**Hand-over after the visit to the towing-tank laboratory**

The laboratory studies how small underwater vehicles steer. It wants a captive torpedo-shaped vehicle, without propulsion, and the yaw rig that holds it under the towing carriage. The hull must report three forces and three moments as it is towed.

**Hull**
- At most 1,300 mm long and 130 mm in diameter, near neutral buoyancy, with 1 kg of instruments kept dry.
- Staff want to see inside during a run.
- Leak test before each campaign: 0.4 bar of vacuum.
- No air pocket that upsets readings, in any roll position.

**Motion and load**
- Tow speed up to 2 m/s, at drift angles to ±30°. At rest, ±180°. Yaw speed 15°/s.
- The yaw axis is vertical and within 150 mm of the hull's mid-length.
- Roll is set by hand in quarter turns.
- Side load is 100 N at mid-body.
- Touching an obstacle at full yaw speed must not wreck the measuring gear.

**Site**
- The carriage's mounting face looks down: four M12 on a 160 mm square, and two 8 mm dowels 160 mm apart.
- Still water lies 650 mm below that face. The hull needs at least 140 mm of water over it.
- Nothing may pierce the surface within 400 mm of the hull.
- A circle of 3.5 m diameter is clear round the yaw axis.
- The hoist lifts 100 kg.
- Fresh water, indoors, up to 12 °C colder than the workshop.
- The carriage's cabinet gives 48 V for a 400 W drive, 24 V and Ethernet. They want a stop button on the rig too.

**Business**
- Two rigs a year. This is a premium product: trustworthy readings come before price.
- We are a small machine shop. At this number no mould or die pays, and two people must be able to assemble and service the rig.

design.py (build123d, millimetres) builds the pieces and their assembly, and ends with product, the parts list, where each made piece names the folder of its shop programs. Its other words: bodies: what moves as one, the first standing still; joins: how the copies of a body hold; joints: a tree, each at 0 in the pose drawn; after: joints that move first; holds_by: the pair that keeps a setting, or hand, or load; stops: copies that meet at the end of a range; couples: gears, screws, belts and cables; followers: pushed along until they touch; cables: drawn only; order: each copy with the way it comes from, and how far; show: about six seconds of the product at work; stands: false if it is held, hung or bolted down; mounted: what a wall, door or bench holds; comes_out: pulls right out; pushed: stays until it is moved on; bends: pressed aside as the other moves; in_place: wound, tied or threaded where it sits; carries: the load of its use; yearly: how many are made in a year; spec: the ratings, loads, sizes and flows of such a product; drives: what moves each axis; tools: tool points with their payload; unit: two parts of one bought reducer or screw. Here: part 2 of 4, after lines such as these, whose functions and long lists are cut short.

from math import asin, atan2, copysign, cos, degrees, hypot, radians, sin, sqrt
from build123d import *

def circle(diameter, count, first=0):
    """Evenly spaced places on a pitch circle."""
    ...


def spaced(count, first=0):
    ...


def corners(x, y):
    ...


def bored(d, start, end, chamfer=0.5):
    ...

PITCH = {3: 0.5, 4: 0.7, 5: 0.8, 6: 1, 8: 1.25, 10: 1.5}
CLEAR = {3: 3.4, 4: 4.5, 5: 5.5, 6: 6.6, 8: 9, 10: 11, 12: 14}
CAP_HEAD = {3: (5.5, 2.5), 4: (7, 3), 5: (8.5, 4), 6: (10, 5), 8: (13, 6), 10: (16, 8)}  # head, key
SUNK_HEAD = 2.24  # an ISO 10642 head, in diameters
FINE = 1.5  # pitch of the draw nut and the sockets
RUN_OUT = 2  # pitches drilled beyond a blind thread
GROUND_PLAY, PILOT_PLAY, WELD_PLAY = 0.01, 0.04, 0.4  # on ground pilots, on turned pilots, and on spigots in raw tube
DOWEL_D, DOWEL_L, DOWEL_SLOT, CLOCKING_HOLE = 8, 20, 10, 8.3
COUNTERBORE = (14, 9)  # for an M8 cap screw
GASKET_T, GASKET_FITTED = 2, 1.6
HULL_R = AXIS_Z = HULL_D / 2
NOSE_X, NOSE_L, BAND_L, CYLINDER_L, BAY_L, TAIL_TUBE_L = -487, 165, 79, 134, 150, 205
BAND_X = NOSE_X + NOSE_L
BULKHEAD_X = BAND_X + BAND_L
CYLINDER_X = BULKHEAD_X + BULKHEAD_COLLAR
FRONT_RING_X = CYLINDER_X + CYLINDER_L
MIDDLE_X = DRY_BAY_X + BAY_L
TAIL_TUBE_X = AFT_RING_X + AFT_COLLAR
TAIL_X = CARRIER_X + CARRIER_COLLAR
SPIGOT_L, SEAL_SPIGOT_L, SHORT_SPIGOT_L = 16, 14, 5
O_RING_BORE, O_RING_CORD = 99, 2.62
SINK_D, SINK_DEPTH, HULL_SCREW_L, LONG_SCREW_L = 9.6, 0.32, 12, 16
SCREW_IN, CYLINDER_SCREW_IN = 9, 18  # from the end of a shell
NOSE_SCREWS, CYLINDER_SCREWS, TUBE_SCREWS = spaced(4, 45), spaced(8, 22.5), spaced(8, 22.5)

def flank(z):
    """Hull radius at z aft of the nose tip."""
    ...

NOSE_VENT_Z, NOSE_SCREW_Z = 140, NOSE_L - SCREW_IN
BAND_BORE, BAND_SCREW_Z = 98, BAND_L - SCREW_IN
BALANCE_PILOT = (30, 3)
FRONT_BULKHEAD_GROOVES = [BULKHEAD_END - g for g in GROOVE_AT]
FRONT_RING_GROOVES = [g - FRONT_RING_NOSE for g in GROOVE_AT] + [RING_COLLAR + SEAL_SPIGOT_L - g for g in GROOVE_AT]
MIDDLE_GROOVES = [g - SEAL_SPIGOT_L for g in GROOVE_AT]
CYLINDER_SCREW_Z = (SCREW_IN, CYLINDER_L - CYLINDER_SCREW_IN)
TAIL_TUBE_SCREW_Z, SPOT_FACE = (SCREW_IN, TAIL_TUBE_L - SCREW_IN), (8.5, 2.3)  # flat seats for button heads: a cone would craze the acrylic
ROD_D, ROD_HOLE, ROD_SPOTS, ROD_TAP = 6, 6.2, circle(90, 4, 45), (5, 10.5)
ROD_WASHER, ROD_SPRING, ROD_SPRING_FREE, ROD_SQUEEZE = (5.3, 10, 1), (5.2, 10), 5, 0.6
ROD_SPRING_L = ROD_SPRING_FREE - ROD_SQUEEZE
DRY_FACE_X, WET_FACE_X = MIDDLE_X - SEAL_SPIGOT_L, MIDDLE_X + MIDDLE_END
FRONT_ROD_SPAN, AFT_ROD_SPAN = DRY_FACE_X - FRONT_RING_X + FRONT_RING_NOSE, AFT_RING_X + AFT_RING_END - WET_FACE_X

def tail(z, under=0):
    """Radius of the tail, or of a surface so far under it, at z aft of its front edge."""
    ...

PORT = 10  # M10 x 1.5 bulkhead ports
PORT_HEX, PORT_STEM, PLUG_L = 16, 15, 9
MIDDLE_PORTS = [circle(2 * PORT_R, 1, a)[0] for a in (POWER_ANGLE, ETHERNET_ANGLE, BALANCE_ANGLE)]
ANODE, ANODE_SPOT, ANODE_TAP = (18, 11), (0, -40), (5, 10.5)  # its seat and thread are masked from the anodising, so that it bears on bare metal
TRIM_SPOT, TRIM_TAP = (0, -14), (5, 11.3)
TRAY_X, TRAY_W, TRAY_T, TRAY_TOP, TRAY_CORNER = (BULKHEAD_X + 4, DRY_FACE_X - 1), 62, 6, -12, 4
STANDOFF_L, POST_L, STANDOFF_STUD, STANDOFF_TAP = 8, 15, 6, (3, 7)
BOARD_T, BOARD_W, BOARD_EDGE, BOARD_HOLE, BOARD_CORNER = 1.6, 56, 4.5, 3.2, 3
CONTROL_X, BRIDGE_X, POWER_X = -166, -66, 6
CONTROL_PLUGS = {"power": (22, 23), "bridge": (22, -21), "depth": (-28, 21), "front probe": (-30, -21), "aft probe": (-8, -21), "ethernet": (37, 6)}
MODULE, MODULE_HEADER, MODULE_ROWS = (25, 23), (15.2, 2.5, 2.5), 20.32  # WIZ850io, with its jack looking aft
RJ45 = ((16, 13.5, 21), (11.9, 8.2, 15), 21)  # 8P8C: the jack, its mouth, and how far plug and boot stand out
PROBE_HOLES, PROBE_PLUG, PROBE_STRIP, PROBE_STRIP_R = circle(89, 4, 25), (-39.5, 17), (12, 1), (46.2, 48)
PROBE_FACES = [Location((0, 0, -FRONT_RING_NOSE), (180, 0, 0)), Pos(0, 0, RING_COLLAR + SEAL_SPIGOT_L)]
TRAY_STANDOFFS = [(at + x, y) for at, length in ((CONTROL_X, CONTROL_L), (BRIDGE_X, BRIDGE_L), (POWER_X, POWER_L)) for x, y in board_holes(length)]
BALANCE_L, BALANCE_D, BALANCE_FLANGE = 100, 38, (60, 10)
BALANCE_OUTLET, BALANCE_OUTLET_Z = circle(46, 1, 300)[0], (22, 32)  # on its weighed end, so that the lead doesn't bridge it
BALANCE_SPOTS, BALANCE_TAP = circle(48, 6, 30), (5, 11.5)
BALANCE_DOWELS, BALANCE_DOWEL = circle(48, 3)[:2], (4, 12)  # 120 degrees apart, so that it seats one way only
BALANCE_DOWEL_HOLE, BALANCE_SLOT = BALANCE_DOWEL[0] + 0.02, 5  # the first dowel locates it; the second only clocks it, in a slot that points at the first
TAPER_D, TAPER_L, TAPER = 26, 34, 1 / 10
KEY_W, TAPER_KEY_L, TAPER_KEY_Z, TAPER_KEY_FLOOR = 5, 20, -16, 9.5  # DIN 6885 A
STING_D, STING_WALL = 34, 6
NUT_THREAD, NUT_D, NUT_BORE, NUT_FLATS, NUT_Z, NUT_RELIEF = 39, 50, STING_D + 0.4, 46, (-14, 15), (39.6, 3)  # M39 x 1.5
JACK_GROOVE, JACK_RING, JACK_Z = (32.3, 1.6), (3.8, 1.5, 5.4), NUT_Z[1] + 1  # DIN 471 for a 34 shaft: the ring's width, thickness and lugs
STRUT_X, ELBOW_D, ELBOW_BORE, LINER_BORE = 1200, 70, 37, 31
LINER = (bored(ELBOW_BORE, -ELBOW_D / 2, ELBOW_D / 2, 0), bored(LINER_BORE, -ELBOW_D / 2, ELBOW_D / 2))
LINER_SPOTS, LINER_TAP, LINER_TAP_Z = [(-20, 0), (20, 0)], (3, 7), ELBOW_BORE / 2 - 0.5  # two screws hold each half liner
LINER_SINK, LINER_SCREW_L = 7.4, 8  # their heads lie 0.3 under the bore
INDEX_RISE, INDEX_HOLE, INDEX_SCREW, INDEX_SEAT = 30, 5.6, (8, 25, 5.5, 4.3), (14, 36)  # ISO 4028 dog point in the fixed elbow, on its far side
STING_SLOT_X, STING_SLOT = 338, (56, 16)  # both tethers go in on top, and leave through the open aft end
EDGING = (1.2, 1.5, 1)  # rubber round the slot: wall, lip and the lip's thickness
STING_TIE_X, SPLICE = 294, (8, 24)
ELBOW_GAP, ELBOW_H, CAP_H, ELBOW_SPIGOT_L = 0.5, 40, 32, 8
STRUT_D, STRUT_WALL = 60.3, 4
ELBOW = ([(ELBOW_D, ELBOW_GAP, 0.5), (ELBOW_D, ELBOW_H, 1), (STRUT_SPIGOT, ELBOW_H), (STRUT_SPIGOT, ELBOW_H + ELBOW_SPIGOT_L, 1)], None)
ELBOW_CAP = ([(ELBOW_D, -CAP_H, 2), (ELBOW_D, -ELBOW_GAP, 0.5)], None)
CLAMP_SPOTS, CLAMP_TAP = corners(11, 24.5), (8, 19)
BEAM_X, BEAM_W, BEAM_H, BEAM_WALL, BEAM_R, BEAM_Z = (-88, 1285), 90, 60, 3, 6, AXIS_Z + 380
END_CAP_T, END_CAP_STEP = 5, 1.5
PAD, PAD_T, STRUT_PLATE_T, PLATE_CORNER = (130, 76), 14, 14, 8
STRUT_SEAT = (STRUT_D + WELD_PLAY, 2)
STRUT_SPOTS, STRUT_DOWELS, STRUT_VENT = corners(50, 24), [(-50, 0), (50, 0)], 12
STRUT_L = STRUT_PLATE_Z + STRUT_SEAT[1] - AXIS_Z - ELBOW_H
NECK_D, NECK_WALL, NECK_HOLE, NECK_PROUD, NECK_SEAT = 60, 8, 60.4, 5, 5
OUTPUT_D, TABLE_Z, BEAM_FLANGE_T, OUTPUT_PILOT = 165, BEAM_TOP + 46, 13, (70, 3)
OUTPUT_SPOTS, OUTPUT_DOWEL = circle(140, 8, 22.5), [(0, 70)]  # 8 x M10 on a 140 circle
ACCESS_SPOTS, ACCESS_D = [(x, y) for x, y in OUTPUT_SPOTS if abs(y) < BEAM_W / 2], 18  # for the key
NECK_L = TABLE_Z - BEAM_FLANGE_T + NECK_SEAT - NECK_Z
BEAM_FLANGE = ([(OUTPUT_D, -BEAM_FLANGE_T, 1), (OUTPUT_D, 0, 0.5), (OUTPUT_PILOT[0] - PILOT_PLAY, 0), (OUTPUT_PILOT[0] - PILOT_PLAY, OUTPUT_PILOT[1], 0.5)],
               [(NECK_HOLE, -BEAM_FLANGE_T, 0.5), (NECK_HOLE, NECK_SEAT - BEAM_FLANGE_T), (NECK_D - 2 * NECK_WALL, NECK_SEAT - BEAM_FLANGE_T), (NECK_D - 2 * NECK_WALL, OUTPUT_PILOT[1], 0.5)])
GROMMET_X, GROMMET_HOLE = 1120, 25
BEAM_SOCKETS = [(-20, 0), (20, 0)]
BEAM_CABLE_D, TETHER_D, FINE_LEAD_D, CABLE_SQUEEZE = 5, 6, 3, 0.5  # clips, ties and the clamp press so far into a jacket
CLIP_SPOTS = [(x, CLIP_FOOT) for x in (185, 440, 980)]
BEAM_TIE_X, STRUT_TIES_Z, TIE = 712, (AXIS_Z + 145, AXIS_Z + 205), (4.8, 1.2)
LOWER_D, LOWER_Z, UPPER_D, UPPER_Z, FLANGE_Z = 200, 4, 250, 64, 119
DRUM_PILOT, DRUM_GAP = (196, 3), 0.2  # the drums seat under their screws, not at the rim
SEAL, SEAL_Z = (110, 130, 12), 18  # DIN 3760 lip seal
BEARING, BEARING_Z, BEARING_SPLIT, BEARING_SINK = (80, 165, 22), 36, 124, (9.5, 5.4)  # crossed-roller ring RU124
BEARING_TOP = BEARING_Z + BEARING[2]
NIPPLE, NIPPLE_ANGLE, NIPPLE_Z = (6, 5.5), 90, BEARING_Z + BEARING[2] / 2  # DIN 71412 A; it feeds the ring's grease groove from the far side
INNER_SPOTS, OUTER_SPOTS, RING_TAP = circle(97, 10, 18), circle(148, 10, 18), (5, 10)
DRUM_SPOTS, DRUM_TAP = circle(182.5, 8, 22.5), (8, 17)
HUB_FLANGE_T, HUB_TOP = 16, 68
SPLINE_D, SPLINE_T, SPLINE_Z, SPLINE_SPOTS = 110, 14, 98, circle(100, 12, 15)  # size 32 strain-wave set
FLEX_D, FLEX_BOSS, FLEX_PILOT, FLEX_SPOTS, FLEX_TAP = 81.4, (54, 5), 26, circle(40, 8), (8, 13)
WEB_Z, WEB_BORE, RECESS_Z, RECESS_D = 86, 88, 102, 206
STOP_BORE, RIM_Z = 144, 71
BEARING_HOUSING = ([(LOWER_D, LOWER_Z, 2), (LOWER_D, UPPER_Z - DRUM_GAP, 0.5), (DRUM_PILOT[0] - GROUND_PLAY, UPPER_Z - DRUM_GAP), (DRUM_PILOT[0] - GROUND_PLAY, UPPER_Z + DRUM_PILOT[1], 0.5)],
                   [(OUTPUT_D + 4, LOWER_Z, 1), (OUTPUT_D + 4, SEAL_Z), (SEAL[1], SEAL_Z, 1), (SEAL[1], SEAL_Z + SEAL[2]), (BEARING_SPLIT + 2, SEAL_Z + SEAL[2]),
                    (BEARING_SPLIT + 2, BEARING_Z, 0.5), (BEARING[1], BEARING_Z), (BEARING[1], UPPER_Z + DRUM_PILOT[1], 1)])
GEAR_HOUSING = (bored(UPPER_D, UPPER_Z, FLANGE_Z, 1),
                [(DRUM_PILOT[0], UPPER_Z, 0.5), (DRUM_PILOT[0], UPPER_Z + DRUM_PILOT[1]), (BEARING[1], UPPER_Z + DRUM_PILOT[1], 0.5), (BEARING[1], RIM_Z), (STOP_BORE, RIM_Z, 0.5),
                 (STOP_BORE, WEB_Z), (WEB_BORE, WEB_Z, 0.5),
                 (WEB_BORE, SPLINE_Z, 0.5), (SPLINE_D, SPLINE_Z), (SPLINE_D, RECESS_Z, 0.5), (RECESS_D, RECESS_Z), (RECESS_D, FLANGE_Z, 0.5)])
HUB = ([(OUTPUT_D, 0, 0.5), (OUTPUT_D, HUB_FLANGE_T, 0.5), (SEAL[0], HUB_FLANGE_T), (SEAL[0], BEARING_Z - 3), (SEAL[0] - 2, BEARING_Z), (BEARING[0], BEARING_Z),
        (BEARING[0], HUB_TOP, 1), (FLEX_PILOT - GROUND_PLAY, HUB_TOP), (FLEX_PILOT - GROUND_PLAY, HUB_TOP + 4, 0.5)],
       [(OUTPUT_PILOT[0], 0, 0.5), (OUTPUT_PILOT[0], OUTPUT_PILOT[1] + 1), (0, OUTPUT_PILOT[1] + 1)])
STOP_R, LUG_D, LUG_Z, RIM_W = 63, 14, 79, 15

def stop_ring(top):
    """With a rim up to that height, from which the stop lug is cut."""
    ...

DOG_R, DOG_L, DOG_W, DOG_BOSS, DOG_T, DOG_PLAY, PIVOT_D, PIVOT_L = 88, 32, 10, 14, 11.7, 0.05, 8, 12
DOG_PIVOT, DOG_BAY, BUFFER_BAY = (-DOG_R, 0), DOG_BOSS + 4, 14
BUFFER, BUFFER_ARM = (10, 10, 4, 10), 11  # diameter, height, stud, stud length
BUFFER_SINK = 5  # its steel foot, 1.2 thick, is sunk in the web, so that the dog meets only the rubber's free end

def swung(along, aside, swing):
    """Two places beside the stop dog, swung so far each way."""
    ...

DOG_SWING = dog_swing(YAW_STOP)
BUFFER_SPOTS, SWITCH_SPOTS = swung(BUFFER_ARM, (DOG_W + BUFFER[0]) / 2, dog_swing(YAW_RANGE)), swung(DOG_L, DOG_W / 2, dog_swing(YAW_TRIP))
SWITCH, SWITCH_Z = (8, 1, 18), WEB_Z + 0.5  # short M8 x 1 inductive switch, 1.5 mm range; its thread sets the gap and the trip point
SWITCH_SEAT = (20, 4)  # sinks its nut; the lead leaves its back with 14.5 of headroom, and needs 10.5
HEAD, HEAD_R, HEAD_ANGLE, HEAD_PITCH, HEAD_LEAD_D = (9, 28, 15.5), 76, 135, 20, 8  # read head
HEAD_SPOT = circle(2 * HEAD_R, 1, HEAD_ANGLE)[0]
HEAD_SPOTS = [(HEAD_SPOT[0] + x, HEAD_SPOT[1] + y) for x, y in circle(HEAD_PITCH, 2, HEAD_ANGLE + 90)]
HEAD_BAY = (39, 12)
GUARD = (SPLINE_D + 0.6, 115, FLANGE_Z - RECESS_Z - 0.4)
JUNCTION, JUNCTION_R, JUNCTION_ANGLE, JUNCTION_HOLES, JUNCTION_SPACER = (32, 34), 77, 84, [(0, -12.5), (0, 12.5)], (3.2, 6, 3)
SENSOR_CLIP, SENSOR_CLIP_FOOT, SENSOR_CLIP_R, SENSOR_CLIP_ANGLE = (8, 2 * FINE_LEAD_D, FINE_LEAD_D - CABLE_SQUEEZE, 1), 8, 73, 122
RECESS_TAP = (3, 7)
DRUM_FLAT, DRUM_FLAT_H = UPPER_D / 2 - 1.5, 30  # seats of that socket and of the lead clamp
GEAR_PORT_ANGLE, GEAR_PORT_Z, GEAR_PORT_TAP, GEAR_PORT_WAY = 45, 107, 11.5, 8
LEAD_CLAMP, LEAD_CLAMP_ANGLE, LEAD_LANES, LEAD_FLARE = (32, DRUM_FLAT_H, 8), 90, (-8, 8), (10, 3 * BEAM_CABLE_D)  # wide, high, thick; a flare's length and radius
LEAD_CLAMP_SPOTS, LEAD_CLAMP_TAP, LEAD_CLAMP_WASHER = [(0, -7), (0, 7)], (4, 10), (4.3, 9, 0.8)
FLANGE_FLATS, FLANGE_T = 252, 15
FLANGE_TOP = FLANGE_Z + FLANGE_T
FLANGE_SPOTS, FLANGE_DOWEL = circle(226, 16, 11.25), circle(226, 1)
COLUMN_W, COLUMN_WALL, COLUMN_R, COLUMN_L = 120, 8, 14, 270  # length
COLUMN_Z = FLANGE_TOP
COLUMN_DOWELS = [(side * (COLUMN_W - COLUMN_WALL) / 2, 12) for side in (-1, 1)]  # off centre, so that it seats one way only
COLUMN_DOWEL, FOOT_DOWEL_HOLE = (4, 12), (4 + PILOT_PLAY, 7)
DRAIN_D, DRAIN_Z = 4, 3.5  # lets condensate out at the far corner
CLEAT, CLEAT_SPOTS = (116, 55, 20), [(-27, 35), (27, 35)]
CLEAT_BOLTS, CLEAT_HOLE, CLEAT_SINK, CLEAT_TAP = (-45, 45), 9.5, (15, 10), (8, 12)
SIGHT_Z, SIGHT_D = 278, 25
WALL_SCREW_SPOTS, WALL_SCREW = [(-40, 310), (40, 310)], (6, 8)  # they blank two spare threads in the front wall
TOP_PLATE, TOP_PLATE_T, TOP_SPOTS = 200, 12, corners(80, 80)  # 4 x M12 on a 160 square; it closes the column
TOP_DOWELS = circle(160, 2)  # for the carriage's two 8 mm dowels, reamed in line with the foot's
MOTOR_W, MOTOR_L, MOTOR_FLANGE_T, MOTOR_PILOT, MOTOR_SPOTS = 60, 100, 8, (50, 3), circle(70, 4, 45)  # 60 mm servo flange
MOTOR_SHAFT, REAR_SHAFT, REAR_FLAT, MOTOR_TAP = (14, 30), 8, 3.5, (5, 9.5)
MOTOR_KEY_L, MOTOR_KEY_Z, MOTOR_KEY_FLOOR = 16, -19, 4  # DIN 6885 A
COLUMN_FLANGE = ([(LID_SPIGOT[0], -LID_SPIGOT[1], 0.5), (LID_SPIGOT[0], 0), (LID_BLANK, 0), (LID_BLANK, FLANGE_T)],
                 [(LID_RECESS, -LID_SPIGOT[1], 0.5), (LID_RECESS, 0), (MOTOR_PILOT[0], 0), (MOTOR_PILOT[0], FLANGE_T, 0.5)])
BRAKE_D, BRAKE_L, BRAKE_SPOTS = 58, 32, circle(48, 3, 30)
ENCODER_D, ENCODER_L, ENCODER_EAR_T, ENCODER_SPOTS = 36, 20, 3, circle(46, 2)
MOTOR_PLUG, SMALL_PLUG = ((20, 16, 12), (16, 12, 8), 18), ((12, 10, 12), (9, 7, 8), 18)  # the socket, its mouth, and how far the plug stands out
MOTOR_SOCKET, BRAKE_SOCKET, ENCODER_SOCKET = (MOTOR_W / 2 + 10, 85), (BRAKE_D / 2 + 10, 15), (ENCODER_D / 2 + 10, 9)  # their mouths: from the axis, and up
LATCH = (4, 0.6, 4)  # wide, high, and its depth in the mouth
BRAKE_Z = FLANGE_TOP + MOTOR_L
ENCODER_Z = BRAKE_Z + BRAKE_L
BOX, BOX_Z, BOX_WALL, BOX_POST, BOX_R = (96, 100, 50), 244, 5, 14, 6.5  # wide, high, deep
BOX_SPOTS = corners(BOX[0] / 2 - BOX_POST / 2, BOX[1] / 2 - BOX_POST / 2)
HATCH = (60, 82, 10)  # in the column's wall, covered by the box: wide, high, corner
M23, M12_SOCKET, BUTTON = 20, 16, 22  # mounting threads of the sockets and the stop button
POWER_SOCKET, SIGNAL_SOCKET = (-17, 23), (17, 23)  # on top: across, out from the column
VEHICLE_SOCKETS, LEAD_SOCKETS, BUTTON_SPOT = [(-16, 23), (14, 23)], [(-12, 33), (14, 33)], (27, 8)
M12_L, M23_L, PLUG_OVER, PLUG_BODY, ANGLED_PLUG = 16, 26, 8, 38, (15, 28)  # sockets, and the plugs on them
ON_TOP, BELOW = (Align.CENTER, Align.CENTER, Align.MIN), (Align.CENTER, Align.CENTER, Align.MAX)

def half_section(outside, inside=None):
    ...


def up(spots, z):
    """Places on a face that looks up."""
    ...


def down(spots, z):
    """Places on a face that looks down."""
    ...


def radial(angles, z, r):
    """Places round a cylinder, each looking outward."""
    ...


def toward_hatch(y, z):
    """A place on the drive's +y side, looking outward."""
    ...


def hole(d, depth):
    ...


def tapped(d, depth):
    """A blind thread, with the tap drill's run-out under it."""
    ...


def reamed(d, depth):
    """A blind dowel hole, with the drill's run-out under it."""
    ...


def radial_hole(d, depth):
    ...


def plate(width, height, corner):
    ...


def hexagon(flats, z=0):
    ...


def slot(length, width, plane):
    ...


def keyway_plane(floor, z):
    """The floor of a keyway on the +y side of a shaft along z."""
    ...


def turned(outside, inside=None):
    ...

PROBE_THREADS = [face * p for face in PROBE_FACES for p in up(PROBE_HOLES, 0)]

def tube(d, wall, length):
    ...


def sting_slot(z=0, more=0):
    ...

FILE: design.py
LINER_INDEX, LINER_INDEX_D = radial([INDEX_RISE], 0, ELBOW_BORE / 2), INDEX_SCREW[0] + 0.5
LINER_SINKS = [Location((0, LINER_BORE / 2, along), (90, 0, 0)) for along, _ in LINER_SPOTS]


def make_liner():
    """Half a greased bronze bush, so that the journal doesn't gall in the elbow."""
    with BuildPart() as part:
        revolve(half_section(*LINER), Axis.Z)
        split(bisect_by=Plane.XZ.offset(-ELBOW_GAP), keep=Keep.BOTTOM)
        with Locations(*LINER_INDEX):
            radial_hole(LINER_INDEX_D, 5)
        with Locations(*[place * Pos(0, 0, 1) for place in LINER_SINKS]):
            CounterSinkHole(CLEAR[3] / 2, LINER_SINK / 2 + 1, 5, 90)
    return part.part


def on_index(r):
    """A place on the index screw's axis, so far from the sting's."""
    return Rot(INDEX_RISE - 90, 0, 0) * Pos(0, 0, r)


def make_elbow():
    with BuildPart() as part:
        revolve(half_section(*ELBOW), Axis.Z)
        Cylinder(ELBOW_BORE / 2, 2 * ELBOW_D, rotation=(0, 90, 0), mode=Mode.SUBTRACT)
        with Locations(*down(CLAMP_SPOTS, ELBOW_GAP)):
            tapped(*CLAMP_TAP)
        with Locations(*down(LINER_SPOTS, LINER_TAP_Z)):
            tapped(*LINER_TAP)
        with Locations(on_index(INDEX_SEAT[1])):
            Cylinder(INDEX_SEAT[0] / 2, ELBOW_D / 2, align=ON_TOP, mode=Mode.SUBTRACT)
            hole(INDEX_SCREW[0], INDEX_SEAT[1] - LINER_BORE / 2)
    return part.part


def make_elbow_cap():
    with BuildPart() as part:
        revolve(half_section(*ELBOW_CAP), Axis.Z)
        Cylinder(ELBOW_BORE / 2, 2 * ELBOW_D, rotation=(0, 90, 0), mode=Mode.SUBTRACT)
        with Locations(*down(CLAMP_SPOTS, -CAP_H)):
            CounterBoreHole(CLEAR[8] / 2, COUNTERBORE[0] / 2, COUNTERBORE[1])
        with Locations(*up(LINER_SPOTS, -LINER_TAP_Z)):
            tapped(*LINER_TAP)
    return part.part


def make_strut_tube():
    return tube(STRUT_D, STRUT_WALL, STRUT_L)


def dowel_slot():
    """The second dowel only clocks the strut."""
    return slot(DOWEL_SLOT, DOWEL_D + PILOT_PLAY, Plane((*STRUT_DOWELS[1], 0)))


def make_strut_plate():
    with BuildPart() as part:
        extrude(plate(*PAD, PLATE_CORNER), STRUT_PLATE_T)
        Hole(STRUT_VENT / 2)
        with Locations(*down([(0, 0)], 0)):
            hole(*STRUT_SEAT)
        with Locations(*STRUT_SPOTS):
            Hole(CLEAR[10] / 2)
        with Locations(STRUT_DOWELS[0]):
            Hole((DOWEL_D + PILOT_PLAY) / 2)
        extrude(dowel_slot(), STRUT_PLATE_T, mode=Mode.SUBTRACT)
    return part.part


def make_strut_pad():
    with BuildPart() as part:
        extrude(plate(*PAD, PLATE_CORNER), PAD_T)
        with Locations(*STRUT_SPOTS):
            Hole(10 / 2)
        with Locations(*up(STRUT_DOWELS, PAD_T)):
            hole(DOWEL_D, DOWEL_L / 2 + 1)
    return part.part


def box_section(width, height, wall, corner, plane=Plane.XY):
    with BuildSketch(plane) as section:
        RectangleRounded(width, height, corner)
        RectangleRounded(width - 2 * wall, height - 2 * wall, corner - wall, mode=Mode.SUBTRACT)
    return section.sketch


def make_beam():
    with BuildPart() as part:
        extrude(box_section(BEAM_W, BEAM_H, BEAM_WALL, BEAM_R, Plane.YZ.offset(BEAM_X[0])), BEAM_X[1] - BEAM_X[0])
        Hole(NECK_HOLE / 2)
        with Locations(*ACCESS_SPOTS):
            Hole(ACCESS_D / 2)
        with Locations((GROMMET_X, 0, BEAM_H / 2)):
            hole(GROMMET_HOLE, 2 * BEAM_WALL)
        with Locations(*up(CLIP_SPOTS, BEAM_H / 2)):
            hole(3, 2 * BEAM_WALL)
    return part.part


END_CAP = (BEAM_W - 2 * END_CAP_STEP, BEAM_H - 2 * END_CAP_STEP, BEAM_R - END_CAP_STEP)


def make_front_cap():
    with BuildPart() as part:
        extrude(plate(*END_CAP), END_CAP_T)
    return part.part


def make_socket_cap():
    with BuildPart() as part:
        extrude(plate(*END_CAP), END_CAP_T)
        with Locations(*BEAM_SOCKETS):
            Hole(M12_SOCKET / 2)
    return part.part


def make_neck():
    return tube(NECK_D, NECK_WALL, NECK_L)


def make_beam_flange():
    with BuildPart() as part:
        revolve(half_section(*BEAM_FLANGE), Axis.Z)
        with Locations(*OUTPUT_SPOTS):
            Hole(CLEAR[10] / 2)
        with Locations(*OUTPUT_DOWEL):
            Hole(CLOCKING_HOLE / 2)
    return part.part


# ================================================================ turntable and column
def make_output_hub():
    with BuildPart() as part:
        revolve(half_section(*HUB), Axis.Z)
        with Locations(*down(OUTPUT_SPOTS, 0)):
            hole(10, HUB_FLANGE_T)
        with Locations(*down(OUTPUT_DOWEL, 0)):
            hole(DOWEL_D, HUB_FLANGE_T)
        with Locations(*up(INNER_SPOTS, BEARING_Z)):
            tapped(*RING_TAP)
        with Locations(*up(FLEX_SPOTS, HUB_TOP)):
            tapped(*FLEX_TAP)
    return part.part


NIPPLE_AT = radial([NIPPLE_ANGLE], NIPPLE_Z, LOWER_D / 2)[0]


def make_bearing_housing():
    with BuildPart() as part:
        revolve(half_section(*BEARING_HOUSING), Axis.Z)
        with Locations(*up(OUTER_SPOTS, BEARING_Z)):
            tapped(*RING_TAP)
        with Locations(*up(DRUM_SPOTS, UPPER_Z + DRUM_PILOT[1])):
            tapped(*DRUM_TAP)
        with Locations(NIPPLE_AT):
            hole(NIPPLE[0], NIPPLE[1] + 2)
            hole(NIPPLE[0] - PITCH[NIPPLE[0]], (LOWER_D - BEARING[1]) / 2 + 1)
    return part.part


def dog_pocket():
    """What the dog sweeps, with bays for its pivot and the buffers."""
    with BuildSketch(Plane.XY.offset(WEB_Z)) as outline:
        Polygon(DOG_PIVOT, *swung(DOG_L, 0, -DOG_SWING), align=None)
        offset(amount=DOG_W / 2)
        for spots, d in (([DOG_PIVOT], DOG_BAY), (BUFFER_SPOTS, BUFFER_BAY)):
            with Locations(*spots):
                Circle(d / 2)
    return outline.sketch


def head_bay():
    return slot(*HEAD_BAY, Plane(Location((*HEAD_SPOT, WEB_Z), (0, 0, HEAD_ANGLE + 90))))


def on_floor(r, angle):
    """A place on the floor of the gear's recess, with y outward."""
    return Rot(0, 0, angle - 90) * Pos(0, r, RECESS_Z)


def wall(angle, z, out=0):
    """A place on the column's wall, looking outward with y up: 0 is the -y wall, 180 the +y wall."""
    return Rot(0, 0, angle) * Pos(0, -COLUMN_W / 2 - out, z) * Rot(90, 0, 0)


def on_flat(angle, z):
    """A place on one of the upper drum's flats, looking outward with y up."""
    return wall(angle + 90, z, DRUM_FLAT - COLUMN_W / 2)


JUNCTION_AT, SENSOR_CLIP_AT = on_floor(JUNCTION_R, JUNCTION_ANGLE), on_floor(SENSOR_CLIP_R, SENSOR_CLIP_ANGLE)
RECESS_THREADS = [JUNCTION_AT * Pos(*spot) for spot in JUNCTION_HOLES] + [SENSOR_CLIP_AT]
GEAR_PORT_AT, LEAD_CLAMP_AT = on_flat(GEAR_PORT_ANGLE, GEAR_PORT_Z), on_flat(LEAD_CLAMP_ANGLE, UPPER_Z + DRUM_FLAT_H / 2)
LEAD_CLAMP_THREADS = [LEAD_CLAMP_AT * Pos(*spot) for spot in LEAD_CLAMP_SPOTS]


def make_gear_housing():
    web = RECESS_Z - WEB_Z
    with BuildPart() as part:
        revolve(half_section(*GEAR_HOUSING), Axis.Z)
        extrude(dog_pocket(), UPPER_Z - WEB_Z, mode=Mode.SUBTRACT)
        extrude(head_bay(), UPPER_Z - WEB_Z, mode=Mode.SUBTRACT)
        with Locations(*down(BUFFER_SPOTS, WEB_Z)):
            hole(BUFFER_BAY, BUFFER_SINK)
        with Locations(*up(FLANGE_SPOTS + DRUM_SPOTS, FLANGE_Z)):
            hole(CLEAR[8], FLANGE_Z - UPPER_Z)
        with Locations(*up(FLANGE_DOWEL, FLANGE_Z)):
            reamed(DOWEL_D, DOWEL_L / 2)
        for spots, d in ((SPLINE_SPOTS, 5), ([DOG_PIVOT], 6), (BUFFER_SPOTS, BUFFER[2]), (SWITCH_SPOTS, SWITCH[0]), (HEAD_SPOTS, CLEAR[3]), ([HEAD_SPOT], HEAD_LEAD_D)):
            with Locations(*up(spots, RECESS_Z)):
                hole(d, web)
        with Locations(*up(SWITCH_SPOTS, RECESS_Z)):
            hole(*SWITCH_SEAT)
        with Locations(*RECESS_THREADS):
            tapped(*RECESS_TAP)
        with Locations(on_flat(GEAR_PORT_ANGLE, FLANGE_Z - DRUM_FLAT_H / 2), LEAD_CLAMP_AT):
            Box(UPPER_D / 2, DRUM_FLAT_H, UPPER_D / 2 - DRUM_FLAT, align=ON_TOP, mode=Mode.SUBTRACT)
        with Locations(*LEAD_CLAMP_THREADS):
            tapped(*LEAD_CLAMP_TAP)
        with Locations(GEAR_PORT_AT):
            hole(M12_SOCKET, GEAR_PORT_TAP)
            hole(M12_SOCKET - FINE, GEAR_PORT_TAP + RUN_OUT * FINE)
            hole(GEAR_PORT_WAY, DRUM_FLAT - RECESS_D / 2 + 1)
    return part.part


def make_gear_guard():
    """Stands round the circular spline from floor to lid: keeps the grease in and the leads out"""
    return washer(*GUARD)


def make_lead_clamp():
    """One half; it closes on the other with the leads squeezed between them"""
    (width, height, thick), (flare_l, flare_r) = LEAD_CLAMP, LEAD_FLARE
    waist = (BEAM_CABLE_D - CABLE_SQUEEZE) / 2
    mouth = waist + flare_r - sqrt(flare_r**2 - flare_l**2)
    with BuildPart() as part:
        extrude(plate(width, height, 1), thick)
        for lane in LEAD_LANES:
            with BuildSketch(Plane((lane, 0, thick))):
                with BuildLine():
                    Polyline((mouth, height / 2), (0, height / 2), (0, -height / 2), (mouth, -height / 2))
                    RadiusArc((mouth, -height / 2), (waist, flare_l - height / 2), flare_r)
                    Line((waist, flare_l - height / 2), (waist, height / 2 - flare_l))
                    RadiusArc((waist, height / 2 - flare_l), (mouth, height / 2), flare_r)
                make_face()
            revolve(axis=Axis((lane, 0, thick), (0, 1, 0)), mode=Mode.SUBTRACT)
        with Locations(*LEAD_CLAMP_SPOTS):
            Hole(CLEAR[4] / 2)
    return part.part


def make_stop_ring():
    with BuildPart() as part:
        revolve(half_section(*stop_ring(RIM_Z)), Axis.Z)
        with Locations(*up(INNER_SPOTS, HUB_TOP)):
            hole(CLEAR[5], HUB_TOP - BEARING_TOP)
        with Locations((STOP_R, 0, RIM_Z)):
            Cylinder(LUG_D / 2, LUG_Z - RIM_Z, align=ON_TOP)
    return part.part


def dog_outline():
    with BuildSketch() as outline:
        Circle(DOG_BOSS / 2)
        with Locations((DOG_L / 2, 0)):
            SlotCenterToCenter(DOG_L, DOG_W)
        fillet(outline.vertices().filter_by(lambda v: 0 < v.X < DOG_BOSS / 2 and abs(v.Y) > 1), 6.5)
    return outline.sketch


def make_stop_dog():
    """The stop lug throws it over, so the beam makes one whole turn and no more."""
    with BuildPart() as part:
        extrude(dog_outline(), DOG_T)
        Hole((PIVOT_D + DOG_PLAY) / 2)
    return part.part


def flange_outline():
    with BuildSketch() as outline:
        RegularPolygon(FLANGE_FLATS / 2, 8, major_radius=False, rotation=22.5)
        fillet(outline.vertices(), 3)
    return outline.sketch


CLEAT_BOLT_AT = [Location((x, CLEAT[1], CLEAT[2] / 2), (-90, 0, 0)) for x in CLEAT_BOLTS]
CLEAT_THREADS = [wall(a, FLANGE_T) * p * Pos(0, 0, -CLEAT[1]) for a in spaced(4) for p in CLEAT_BOLT_AT]

def make_column_flange():
    """The gear's lid, and the seat of motor and column. All three joints are made with flange sealant, and the holes for motor and column in its top are blind."""
    with BuildPart() as part:
        revolve(half_section(*COLUMN_FLANGE), Axis.Z)
        extrude(flange_outline(), FLANGE_T, both=True, mode=Mode.INTERSECT)
        for spots, d in ((FLANGE_SPOTS, CLEAR[8]), (FLANGE_DOWEL, CLOCKING_HOLE)):
            with Locations(*spots):
                Hole(d / 2)
        with Locations(*up(MOTOR_SPOTS, FLANGE_T)):
            tapped(*MOTOR_TAP)
        with Locations(*CLEAT_THREADS):
            tapped(*CLEAT_TAP)
        with Locations(*up(COLUMN_DOWELS, FLANGE_T)):
            reamed(COLUMN_DOWEL[0], COLUMN_DOWEL[1] / 2)
    return part.part


def make_cleat():
    with BuildPart() as part:
        Box(*CLEAT, align=(Align.CENTER, Align.MIN, Align.MIN))
        with Locations(*up(CLEAT_SPOTS, CLEAT[2])):
            CounterBoreHole(CLEAR[8] / 2, COUNTERBORE[0] / 2, COUNTERBORE[1])
        with Locations(*CLEAT_BOLT_AT):
            hole(CLEAT_HOLE, CLEAT[1])
            hole(*CLEAT_SINK)
    return part.part


BOX_WALL_AT, SIGHT_AT = wall(180, BOX_Z - COLUMN_Z), wall(270, SIGHT_Z - COLUMN_Z)
COLUMN_THREADS = [wall(a, FLANGE_TOP - COLUMN_Z) * Pos(*spot) for a in spaced(4) for spot in CLEAT_SPOTS]
WALL_THREADS = [wall(270, -COLUMN_Z) * Pos(*spot) for spot in WALL_SCREW_SPOTS]
DRAIN_AT = radial([45], DRAIN_Z, sqrt(2) * (COLUMN_W / 2 - COLUMN_R) + COLUMN_R)


def hatch():
    return BOX_WALL_AT * plate(*HATCH)


def make_column():
    with BuildPart() as part:
        extrude(box_section(COLUMN_W, COLUMN_W, COLUMN_WALL, COLUMN_R), COLUMN_L)
        for places, d in ((COLUMN_THREADS, 8), ([SIGHT_AT], SIGHT_D), (WALL_THREADS, WALL_SCREW[0]), ([BOX_WALL_AT * Pos(*spot) for spot in BOX_SPOTS], 4)):
            with Locations(*places):
                hole(d, COLUMN_WALL)
        with Locations(*DRAIN_AT):
            hole(DRAIN_D, COLUMN_WALL + 1)
        with Locations(*down(COLUMN_DOWELS, 0)):
            reamed(*FOOT_DOWEL_HOLE)
        extrude(hatch(), -COLUMN_WALL, mode=Mode.SUBTRACT)
    return part.part


def make_top_plate():
    with BuildPart() as part:
        extrude(plate(TOP_PLATE, TOP_PLATE, 2 * PLATE_CORNER), TOP_PLATE_T)
        with Locations(*TOP_SPOTS):
            Hole(CLEAR[12] / 2)
        with Locations(*TOP_DOWELS):
            Hole(DOWEL_D / 2)
    return part.part


def box_pocket():
    width, height, _ = BOX
    with BuildSketch() as outline:
        RectangleRounded(width - 2 * BOX_WALL, height - 2 * BOX_POST, BOX_R)
        RectangleRounded(width - 2 * BOX_POST, height - 2 * BOX_WALL, BOX_R)
    return outline.sketch


BOX_TOP = [Location((x, BOX[1] / 2, z), (-90, 0, 0)) for x, z in (POWER_SOCKET, SIGNAL_SOCKET)]
BOX_SIDE = [Location((-BOX[0] / 2, y, z), (0, -90, 0)) for y, z in VEHICLE_SOCKETS]
BOX_BOTTOM = [Location((x, -BOX[1] / 2, z), (90, 0, 0)) for x, z in LEAD_SOCKETS]
BOX_FRONT = up([BUTTON_SPOT], BOX[2])


def make_connector_box():
    with BuildPart() as part:
        extrude(plate(BOX[0], BOX[1], BOX_WALL), BOX[2])
        chamfer(part.edges().group_by(Axis.Z)[-1], 1)
        extrude(box_pocket(), BOX[2] - BOX_WALL, mode=Mode.SUBTRACT)
        with Locations(*BOX_SPOTS):
            Hole(CLEAR[4] / 2)
        for places, d in ((BOX_TOP, M23), (BOX_SIDE + BOX_BOTTOM, M12_SOCKET), (BOX_FRONT, BUTTON)):
            with Locations(*places):
                hole(d, BOX_WALL + 1)
    return part.part


def make_box_gasket():
    """Between the connector box and the column"""
    with BuildPart() as part:
        extrude(plate(BOX[0], BOX[1], BOX_WALL), GASKET_T)
        extrude(box_pocket(), GASKET_T, mode=Mode.SUBTRACT)
        with Locations(*BOX_SPOTS):
            Hole(CLEAR[4] / 2)
    return part.part


# ================================================================ bought units
def make_balance():
    flange_d, flange_t = BALANCE_FLANGE
    pilot, socket = BALANCE_PILOT[0] - 0.2, TAPER_L + 2  # the pilot leads it onto the dowels, which locate it
    locating, clocking = map(Vector, BALANCE_DOWELS)
    with BuildPart() as part:
        revolve(half_section([(pilot, -2.5, 0.5), (pilot, 0), (flange_d, 0, 0.5), (flange_d, flange_t, 0.5), (BALANCE_D - 6, flange_t), (BALANCE_D - 6, 20), (BALANCE_D, 20, 1), (BALANCE_D, 76, 1),
                              (BALANCE_D - 3, 76), (BALANCE_D - 3, 82), (NUT_THREAD, 82, 1), (NUT_THREAD, BALANCE_L, 1)],
                             [(0, BALANCE_L - socket), (TAPER_D - TAPER * socket, BALANCE_L - socket), (TAPER_D, BALANCE_L)]), Axis.Z)
        with Locations((0, TAPER_KEY_FLOOR + 0.3, BALANCE_L)):
            Box(KEY_W + 0.03, KEY_W, TAPER_L - 4, align=(Align.CENTER, Align.MIN, Align.MAX), mode=Mode.SUBTRACT)
        with Locations((*BALANCE_OUTLET, BALANCE_OUTLET_Z[0])):
            Cylinder(4.5, BALANCE_OUTLET_Z[1] - BALANCE_OUTLET_Z[0], align=ON_TOP)
        for spots, d in ((BALANCE_SPOTS, CLEAR[5]), (BALANCE_DOWELS[:1], BALANCE_DOWEL_HOLE)):
            with Locations(*up(spots, flange_t)):
                hole(d, flange_t)
        extrude(slot(BALANCE_SLOT, BALANCE_DOWEL_HOLE, Plane(clocking, x_dir=locating - clocking, z_dir=(0, 0, 1))), flange_t, mode=Mode.SUBTRACT)
    return part.part


def port_fitting(length):
    """An M10 bulkhead fitting with a face seal under its hexagon."""
    with BuildPart() as part:
        revolve(half_section([(PORT, -PORT_STEM, 0.8), (PORT, 0), (PORT_HEX - 3, 0), (PORT_HEX - 3, length, 1)]), Axis.Z)
        extrude(hexagon(PORT_HEX), 6)
    return part.part


def make_anode():
    return turned([(ANODE[0], 0), (ANODE[0], ANODE[1], 2)], bored(CLEAR[ANODE_TAP[0]], 0, ANODE[1], 0))


def make_splice():
    return turned(bored(SPLICE[0], -SPLICE[1] / 2, SPLICE[1] / 2, 1))


def standoff(length):
    with BuildPart() as part:
        extrude(hexagon(5.5), length)
        Cylinder(3 / 2, STANDOFF_STUD, align=BELOW)
        with Locations((0, 0, length)):
            hole(3, 6)
    return part.part


def key(length):
    with BuildPart() as part:
        extrude(slot(length, KEY_W, Plane.XY), KEY_W)
    return part.part


def make_inner_ring():
    with BuildPart() as part:
        revolve(half_section(bored(BEARING_SPLIT - 0.06, 0, BEARING[2], 1), bored(BEARING[0], 0, BEARING[2], 1)), Axis.Z)
        with Locations(*up(INNER_SPOTS, BEARING[2])):
            CounterBoreHole(CLEAR[5] / 2, BEARING_SINK[0] / 2, BEARING_SINK[1])
    return part.part


def make_outer_ring():
    with BuildPart() as part:
        revolve(half_section(bored(BEARING[1], 0, BEARING[2], 1), bored(BEARING_SPLIT, 0, BEARING[2], 1)), Axis.Z)
        with Locations(*up(OUTER_SPOTS, BEARING[2])):
            CounterBoreHole(CLEAR[5] / 2, BEARING_SINK[0] / 2, BEARING_SINK[1])
    return part.part


def make_lip_seal():
    shaft, bore, width = SEAL
    return turned(bored(bore, 0, width), [(shaft + 6, 0), (shaft + 6, 3), (shaft, 7), (shaft, 8), (shaft + 5, width)])


def make_circular_spline():
    with BuildPart() as part:
        revolve(half_section(bored(SPLINE_D - GROUND_PLAY, 0, SPLINE_T), bored(FLEX_D + 0.2, 0, SPLINE_T, 0.3)), Axis.Z)
        with Locations(*SPLINE_SPOTS):
            Hole(CLEAR[5] / 2)
    return part.part


def make_flexspline():
    (boss_d, boss_t), height = FLEX_BOSS, SPLINE_Z + SPLINE_T - 1 - HUB_TOP
    with BuildPart() as part:
        revolve(half_section([(boss_d, 0), (boss_d, 2), (FLEX_D, 2, 1), (FLEX_D, height)],
                             [(FLEX_PILOT, 0), (FLEX_PILOT, boss_t), (boss_d, boss_t), (boss_d, 3), (FLEX_D - 2, 3, 0.5), (FLEX_D - 2, height)]), Axis.Z)
        with Locations(*FLEX_SPOTS):
            Hole(CLEAR[8] / 2)
    return part.part


def make_wave_generator():
    """The motor's key drives it, through the Oldham coupling in its hub; the shaft screw, set with thread locker, only keeps it on."""
    shaft_end = FLANGE_TOP - MOTOR_SHAFT[1] - SPLINE_Z
    with BuildPart() as part:
        revolve(half_section([(FLEX_D - 2.2, 0, 1), (FLEX_D - 2.2, SPLINE_T - 1, 1), (26, SPLINE_T - 1), (26, 28, 0.5)],
                             [(CLEAR[5], 0), (CLEAR[5], shaft_end), (MOTOR_SHAFT[0], shaft_end), (MOTOR_SHAFT[0], 28, 0.5)]), Axis.Z)
        with Locations((0, MOTOR_KEY_FLOOR + 0.3, shaft_end)):
            Box(KEY_W + 0.03, KEY_W, MOTOR_SHAFT[1], align=(Align.CENTER, Align.MIN, Align.MIN), mode=Mode.SUBTRACT)
    return part.part


def latch_socket(body, mouth, _):
    """Its mouth is at z = 0. A window in one wall takes the plug's latch, which also keys it."""
    latch_w, _, latch_z = LATCH
    with BuildPart() as part:
        Box(*body, align=BELOW)
        Box(*mouth, align=BELOW, mode=Mode.SUBTRACT)
        with Locations((0, body[1] / 2, 0.1 - latch_z)):
            Box(latch_w + 0.5, body[1], 3.5, align=BELOW, mode=Mode.SUBTRACT)
    return part.part


def latch_plug(_, mouth, length):
    (width, height, depth), (latch_w, barb, latch_z) = mouth, LATCH
    side = height / 2 - 0.1
    with BuildPart() as part:
        extrude(plate(width + 2, height + 2, 2), length)
        chamfer(part.edges().group_by(Axis.Z)[-1], 1)
        Box(width - 0.2, 2 * side, depth - 0.2, align=BELOW)
        with BuildSketch(Plane.YZ):
            Polygon((side, -latch_z), (side, -latch_z - 3), (side + barb, -latch_z), align=None)
        extrude(amount=latch_w / 2, both=True)
    return part.part


JACK_AT = Location(Plane((MODULE[0] / 2, 0, MODULE_HEADER[2] + BOARD_T + RJ45[0][1] / 2), x_dir=(0, 1, 0), z_dir=(1, 0, 0)))


def make_ethernet_module():
    with BuildPart() as part:
        with Locations(*circle(MODULE_ROWS, 2, 90)):
            Box(*MODULE_HEADER, align=ON_TOP)
        with Locations((0, 0, MODULE_HEADER[2])):
            Box(*MODULE, BOARD_T, align=ON_TOP)
        add(JACK_AT * latch_socket(*RJ45))
    return part.part


def make_motor_stator():
    with BuildPart() as part:
        extrude(plate(MOTOR_W, MOTOR_W, 3), MOTOR_L)
        with Locations(*up(corners(MOTOR_W / 2, MOTOR_W / 2), MOTOR_FLANGE_T)):
            Cylinder(13, MOTOR_L, align=ON_TOP, mode=Mode.SUBTRACT)
        Cylinder((MOTOR_PILOT[0] - 0.02) / 2, MOTOR_PILOT[1], align=BELOW)
        add(toward_hatch(*MOTOR_SOCKET) * latch_socket(*MOTOR_PLUG))
        add(turned([(MOTOR_SHAFT[0] + 0.06, -MOTOR_PILOT[1]), (MOTOR_SHAFT[0] + 0.06, 10), (33, 10), (33, MOTOR_L - 10), (REAR_SHAFT + 0.06, MOTOR_L - 10), (REAR_SHAFT + 0.06, MOTOR_L)]), mode=Mode.SUBTRACT)
        with Locations(*up(MOTOR_SPOTS, MOTOR_FLANGE_T)):
            hole(CLEAR[5], MOTOR_FLANGE_T)
        with Locations(*up(BRAKE_SPOTS, MOTOR_L)):
            hole(4, 10)
    return part.part


def make_motor_rotor():
    shaft, out = MOTOR_SHAFT
    end = MOTOR_L + BRAKE_L + ENCODER_L - 6
    with BuildPart() as part:
        revolve(half_section([(shaft, -out, 0.5), (shaft, 10.05), (32, 10.05), (32, MOTOR_L - 10.05), (REAR_SHAFT, MOTOR_L - 10.05), (REAR_SHAFT, end, 0.5)]), Axis.Z)
        extrude(slot(MOTOR_KEY_L, KEY_W, keyway_plane(MOTOR_KEY_FLOOR, MOTOR_KEY_Z)), KEY_W, mode=Mode.SUBTRACT)
        with Locations((REAR_FLAT, 0, MOTOR_L + 2)):
            Box(2, REAR_SHAFT, end, align=(Align.MIN, Align.CENTER, Align.MIN), mode=Mode.SUBTRACT)
        with Locations(*down([(0, 0)], -out)):
            hole(5, 12)
    return part.part


def shaft_disc(d, thickness, hub_l):
    """A disc whose hub fits the flat of the motor's rear shaft."""
    with BuildPart() as part:
        revolve(half_section([(d, 0), (d, thickness), (14, thickness), (14, hub_l)]), Axis.Z)
        with BuildSketch():
            Circle(REAR_SHAFT / 2)
            with Locations((REAR_FLAT, 0)):
                Rectangle(2, REAR_SHAFT, align=(Align.MIN, Align.CENTER), mode=Mode.SUBTRACT)
        extrude(amount=hub_l, mode=Mode.SUBTRACT)
    return part.part


def make_brake_body():
    with BuildPart() as part:
        revolve(half_section(bored(BRAKE_D, 0, BRAKE_L), [(16, 0), (16, 2.9), (39, 2.9), (39, 8.1), (16, 8.1), (16, BRAKE_L)]), Axis.Z)
        add(toward_hatch(*BRAKE_SOCKET) * latch_socket(*SMALL_PLUG))
        with Locations(*BRAKE_SPOTS):
            Hole(CLEAR[4] / 2)
        with Locations(*up(ENCODER_SPOTS, BRAKE_L)):
            hole(3, 7)
    return part.part


def make_encoder_body():
    with BuildPart() as part:
        revolve(half_section([(ENCODER_D, 0), (ENCODER_D, ENCODER_L, 1)], [(10, 0), (10, 1.9), (31, 1.9), (31, 4.1), (16, 4.1), (16, ENCODER_L - 4), (0, ENCODER_L - 4)]), Axis.Z)
        for x, y in ENCODER_SPOTS:
            extrude(slot(12, 9, Plane.XY.shift_origin((x - 1 * (1 if x > 0 else -1), y, 0))), ENCODER_EAR_T)
        add(toward_hatch(*ENCODER_SOCKET) * latch_socket(*SMALL_PLUG))
        with Locations(*ENCODER_SPOTS):
            Hole(CLEAR[3] / 2)
    return part.part


def make_read_head():
    with BuildPart() as part:
        Box(*HEAD, align=BELOW)
        with Locations(*circle(HEAD_PITCH, 2, 90)):
            hole(3, 11)
    return part.part


def make_limit_switch():
    return turned([(SWITCH[0], 0, 0.4), (SWITCH[0], SWITCH[2], 0.4)])


def make_buffer():
    d, height, stud, stud_l = BUFFER
    return turned([(stud, -stud_l, 0.4), (stud, 0), (d, 0), (d, height, 1)])


def make_pivot_screw():
    with BuildPart() as part:
        revolve(half_section([(6, -11, 0.6), (6, 0), (PIVOT_D, 0), (PIVOT_D, PIVOT_L), (13, PIVOT_L), (13, PIVOT_L + 5.5, 0.5)]), Axis.Z)
        extrude(hexagon(4, PIVOT_L + 5.5), -3, mode=Mode.SUBTRACT)
    return part.part


def make_index_screw():
    d, length, dog, dog_l = INDEX_SCREW
    with BuildPart() as part:
        revolve(half_section([(dog, -length, 0.4), (dog, dog_l - length), (d, dog_l - length, 0.6), (d, 0, 0.6)]), Axis.Z)
        extrude(hexagon(4), -5, mode=Mode.SUBTRACT)
    return part.part


def panel_socket(thread, flats, shell, length, stem=9):
    """A keyed round socket that screws into a wall."""
    with BuildPart() as part:
        revolve(half_section([(thread, -stem, 1), (thread, 0), (shell, 0), (shell, length, 0.8)]), Axis.Z)
        extrude(hexagon(flats), 4)
        with Locations((0, 0, length)):
            hole(shell - 4, PLUG_OVER)
        with Locations((0, shell / 2 - 2, length)):
            Box(1.5, 2, 8, align=BELOW)
    return part.part


def plug(*body):
    """Its coupling nut screws over an M12 socket."""
    return turned([(15, -PLUG_OVER, 0.5), (15, 6, 0.5), (13, 6), *body], [(12, -PLUG_OVER), (12, 0), (0, 0)])


def make_angled_plug():
    height, reach = ANGLED_PLUG
    with BuildPart() as part:
        add(plug((13, height + 7, 1)))
        with Locations(Location((0, 0, height), (-90, 0, 0))):
            Cone(6, 4.5, reach, align=ON_TOP)
    return part.part


def make_stop_button():
    return turned([(BUTTON - 3, -16, 1), (BUTTON - 3, -7), (BUTTON, -7), (BUTTON, 0), (29, 0), (29, 6, 1), (16, 6), (16, 14), (38, 14), (38, 20), (28, 25)])


def grommet(hole_d, sheet, bore):
    outside = [(hole_d + 1, -sheet - 2), (hole_d + 3, -sheet), (hole_d, -sheet), (hole_d, 0), (hole_d + 5, 0), (hole_d + 5, 2, 1)]
    return turned(outside, bored(bore, -sheet - 2, 2) if bore else [(hole_d - 5, -sheet - 2), (hole_d - 5, 0), (0, 0)])


def make_slot_edging():
    """A split rubber channel, worked round a slot's edge once the cables are through."""
    thick, lip, lip_t = EDGING
    bore, length = STING_D - 2 * STING_WALL, STING_SLOT[0]
    with BuildPart() as beside:
        revolve(half_section(bored(STING_D, -length, length, 0), bored(bore, -length, length, 0)), Axis.Z)
        extrude(sting_slot(), STING_D, mode=Mode.SUBTRACT)
    with BuildPart() as part:
        revolve(half_section(bored(STING_D + 2 * lip_t, -length, length, 0), bored(bore - 2 * lip_t, -length, length, 0)), Axis.Z)
        extrude(sting_slot(more=lip), STING_D, mode=Mode.INTERSECT)
        extrude(sting_slot(more=-thick), STING_D, mode=Mode.SUBTRACT)
        add(beside.part, mode=Mode.SUBTRACT)
    return part.part


def cable_clip(size, foot):
    """A P-clip over two cables; its screw is at the origin."""
    length, width, height, thick = size
    with BuildPart() as part:
        with BuildSketch(Plane.YZ):
            with Locations((-foot, 0)):
                RectangleRounded(width + 2 * thick, 2 * (height + thick), width / 4 + thick)
            Rectangle(length, 2 * thick)
            with Locations((-foot, 0)):
                RectangleRounded(width, 2 * height, width / 4, mode=Mode.SUBTRACT)
            split(bisect_by=Plane.XZ, keep=Keep.BOTTOM)
        extrude(amount=length / 2, both=True)
        Hole(CLEAR[3] / 2)
    return part.part


def cable_tie(width, height, corner, bundle):
    """A tie round a section and round the cables that lie on its +y side; bundle is their width, height and corner."""
    with BuildPart() as part:
        with BuildSketch() as inside:
            RectangleRounded(width, height, corner) if 2 * corner < width else Circle(corner)
            with Locations((0, height / 2)):
                RectangleRounded(bundle[0], 2 * bundle[1], bundle[2])
        extrude(offset(inside.sketch, TIE[1], mode=Mode.PRIVATE), TIE[0] / 2, both=True)
        with Locations((bundle[0] / 2 + 3.5, height / 2 + 2.5, 0)):
            Box(6, 6, 7)
        extrude(inside.sketch, TIE[0], both=True, mode=Mode.SUBTRACT)
    return part.part


# ================================================================ standard parts
def cap_screw(d, length):
    head, key_flats = CAP_HEAD[d]
    with BuildPart() as part:
        revolve(half_section([(d, -length, 0.12 * d if d < 5 else 0.6), (d, 0), (head, 0), (head, d, d / 10)]), Axis.Z)
        extrude(hexagon(key_flats, d), -0.55 * d, mode=Mode.SUBTRACT)
    return part.part


def countersunk_screw(d, length):
    head = SUNK_HEAD * d
    with BuildPart() as part:
        revolve(half_section([(d, -length, d / 10), (d, (d - head) / 2), (head, 0)]), Axis.Z)
        extrude(hexagon(d / 2 + 0.5), -0.44 * d, mode=Mode.SUBTRACT)
    return part.part


def make_tube_screw():
    with BuildPart() as part:
        revolve(half_section([(4, -HULL_SCREW_L, 0.4), (4, 0), (7.6, 0), (7.6, 0.33), (6.9, 0.88), (3.1, 2.2)]), Axis.Z)
        extrude(hexagon(2.5, 2.2), -1.3, mode=Mode.SUBTRACT)
    return part.part


def nut(d, flats, height):
    with BuildPart() as part:
        extrude(hexagon(flats), height)
        revolve(half_section(bored(flats * 1.16, 0, height, flats * 0.07), bored(d, 0, height, 0)), Axis.Z, mode=Mode.INTERSECT)
    return part.part


def make_rod_nut():
    """Its nylon insert locks it: thread locker would craze the acrylic."""
    with BuildPart() as part:
        extrude(hexagon(8), 4.7)
        revolve(half_section([(9.28, 0, 0.56), (9.28, 4.7, 0.56), (7.5, 4.7), (6.4, 6.2)], bored(5, 0, 6.2, 0)), Axis.Z, mode=Mode.INTERSECT)
        revolve(half_section([(7.5, 4.7), (6.4, 6.2)], bored(5, 4.7, 6.2, 0)), Axis.Z)
    return part.part


def washer(bore, outside, thickness):
    return turned(bored(outside, 0, thickness, 0), bored(bore, 0, thickness, 0))


def make_jack_ring():
    width, thickness, lug = JACK_RING
    root = JACK_GROOVE[0] / 2
    with BuildPart() as part:
        with BuildSketch():
            Circle(root + width)
            with Locations((0, root + lug / 2)):
                Rectangle(12, lug)
            Circle(root, mode=Mode.SUBTRACT)
            Rectangle(2, 2 * root, align=(Align.CENTER, Align.MIN), mode=Mode.SUBTRACT)
            with Locations((-3.5, root + lug / 2), (3.5, root + lug / 2)):
                Circle(2.5 / 2, mode=Mode.SUBTRACT)
        extrude(amount=thickness)
    return part.part


def make_rod_spring():
    """Four nested pairs of disc springs, face to face."""
    (bore, outside), pair = ROD_SPRING, ROD_SPRING_L / 4
    gaps = [point for z in (pair, 3 * pair) for point in ((outside, z - 0.2), (outside - 2, z), (outside, z + 0.2))]
    return turned([(outside, 0), *gaps, (outside, ROD_SPRING_L)], bored(bore, 0, ROD_SPRING_L, 0))


def dowel(d, length):
    return turned(bored(d, 0, length, d / 10))


def make_o_ring():
    with BuildPart() as part:
        Torus((O_RING_BORE + O_RING_CORD) / 2, O_RING_CORD / 2)
    return part.part


def make_grease_nipple():
    d, stem = NIPPLE
    with BuildPart() as part:
        revolve(half_section([(d, -stem, 0.5), (d, 0), (5, 0), (5, 6), (6.5, 7.5), (6.5, 9), (4.5, 10.5)]), Axis.Z)
        extrude(hexagon(7), 3)
    return part.part


# ================================================================ assembly
def hull(x):
    """A place on the hull's axis, with z aft and y up."""
    return Location(Plane((x, 0, AXIS_Z), x_dir=(0, 1, 0), z_dir=(1, 0, 0)))


def within(place, places):
    return [place * p for p in places]


def screw_ring(x, angles, r=HULL_R):
    return within(hull(x), radial(angles, 0, r - SINK_DEPTH))


def on_beam(x, way=1):
    """A place on the beam's axis, with z along it and y up."""
    return Location(Plane((x, 0, BEAM_Z), x_dir=(0, way, 0), z_dir=(way, 0, 0)))


NOSE_SCREW_AT = screw_ring(NOSE_X + NOSE_SCREW_Z, NOSE_SCREWS, flank(NOSE_SCREW_Z))
BAND_SCREW_AT = screw_ring(BAND_X + BAND_SCREW_Z, NOSE_SCREWS, flank(NOSE_L + BAND_SCREW_Z))
CYLINDER_SCREW_AT = [p for z in CYLINDER_SCREW_Z for p in screw_ring(CYLINDER_X + z, CYLINDER_SCREWS)]
TUBE_SCREW_AT = [p for z in TAIL_TUBE_SCREW_Z for p in within(hull(TAIL_TUBE_X), radial(TUBE_SCREWS, z, HULL_R - SPOT_FACE[1]))]
TAIL_SCREW_AT = screw_ring(TAIL_X + SCREW_IN, CYLINDER_SCREWS, tail(SCREW_IN))
O_RING_X = [x + z for x, grooves in ((BULKHEAD_X, FRONT_BULKHEAD_GROOVES), (FRONT_RING_X, FRONT_RING_GROOVES), (MIDDLE_X, MIDDLE_GROOVES)) for z in grooves]
PORT_AT, ANODE_AT = within(hull(WET_FACE_X), up(MIDDLE_PORTS, 0)), hull(WET_FACE_X) * Pos(*ANODE_SPOT)
TRIM_AT = hull(BULKHEAD_X - SPIGOT_L) * down([TRIM_SPOT], 0)[0]
BOARD_Z = AXIS_Z + TRAY_TOP + STANDOFF_L
PROBE_AT = [hull(FRONT_RING_X) * face * Pos(0, 0, length) for face, length in zip(PROBE_FACES, (POST_L, STANDOFF_L))]
POST_AT = within(hull(FRONT_RING_X), PROBE_THREADS[:4])
STANDOFF_AT = up(TRAY_STANDOFFS, AXIS_Z + TRAY_TOP) + within(hull(FRONT_RING_X), PROBE_THREADS[4:])
BOARD_SCREW_AT = up(TRAY_STANDOFFS, BOARD_Z + BOARD_T) + [p for place in PROBE_AT for p in within(place, up(PROBE_HOLES, BOARD_T))]
ROD_END_AT = within(hull(DRY_FACE_X - FRONT_ROD_SPAN), down(ROD_SPOTS, 0)) + within(hull(WET_FACE_X + AFT_ROD_SPAN), up(ROD_SPOTS, 0))
TABLE = Pos(0, 0, TABLE_Z)
STRUT_AT, MOTOR_AT, COLUMN_AT, BOX_AT = Pos(STRUT_X, 0, 0), TABLE * Pos(0, 0, FLANGE_TOP), TABLE * Pos(0, 0, COLUMN_Z), TABLE * wall(180, BOX_Z, GASKET_FITTED)
ELBOW_AT, GASKET_SUNK = STRUT_AT * Pos(0, 0, AXIS_Z), Pos(0, 0, -(GASKET_T + GASKET_FITTED) / 2)
LINER_AT = [hull(STRUT_X) * Rot(0, 0, turn) for turn in spaced(2)]
LINER_SCREW_AT = [p * Pos(0, 0, (SUNK_HEAD * LINER_TAP[0] - LINER_SINK) / 2) for place in LINER_AT for p in within(place, LINER_SINKS)]
MODULE_AT = Pos(CONTROL_X, 0, BOARD_Z + BOARD_T) * Pos(*CONTROL_PLUGS["ethernet"])
DRIVE_PLUG_AT = [toward_hatch(y, base + z) for (y, z), base in ((MOTOR_SOCKET, FLANGE_TOP), (BRAKE_SOCKET, BRAKE_Z), (ENCODER_SOCKET, ENCODER_Z))]
CLEAT_AT = [TABLE * wall(a, FLANGE_TOP) for a in spaced(4)]
CLEAT_SCREW_AT = [p for place in CLEAT_AT for p in within(place, up(CLEAT_SPOTS, CLEAT[2] - COUNTERBORE[1]))]
BEAM_SOCKET_AT = within(on_beam(BEAM_X[1]), up(BEAM_SOCKETS, END_CAP_T))

if __name__ == "__main__":
    hull_screw, long_screw, o_ring, big_dowel = countersunk_screw(4, HULL_SCREW_L), countersunk_screw(4, LONG_SCREW_L), make_o_ring(), dowel(DOWEL_D, DOWEL_L)
    m3x6, m3x8, m3x10, m3x25 = (cap_screw(3, length) for length in (6, 8, 10, 25))
    m4x16, m4x20, m4x25, m4x40, m4x60 = (cap_screw(4, length) for length in (16, 20, 25, 40, 60))
    m5x16, m5x20, m5x25, m5x40, m10x25, wall_screw = (cap_screw(*size) for size in ((5, 16), (5, 20), (5, 25), (5, 40), (10, 25), WALL_SCREW))
    m8x16, m8x20, m8x40, m8x50, m8x55, m8x80 = (cap_screw(8, length) for length in (16, 20, 40, 50, 55, 80))
    m5_nut, m8_nut, switch_nut, m5_washer, rod_spring = make_rod_nut(), nut(8, 13, 6.8), nut(8, 13, 4), washer(*ROD_WASHER), make_rod_spring()
    cleat, buffer, switch, straight_plug, angled_plug = make_cleat(), make_buffer(), make_limit_switch(), plug((13, 26), (9, PLUG_BODY)), make_angled_plug()
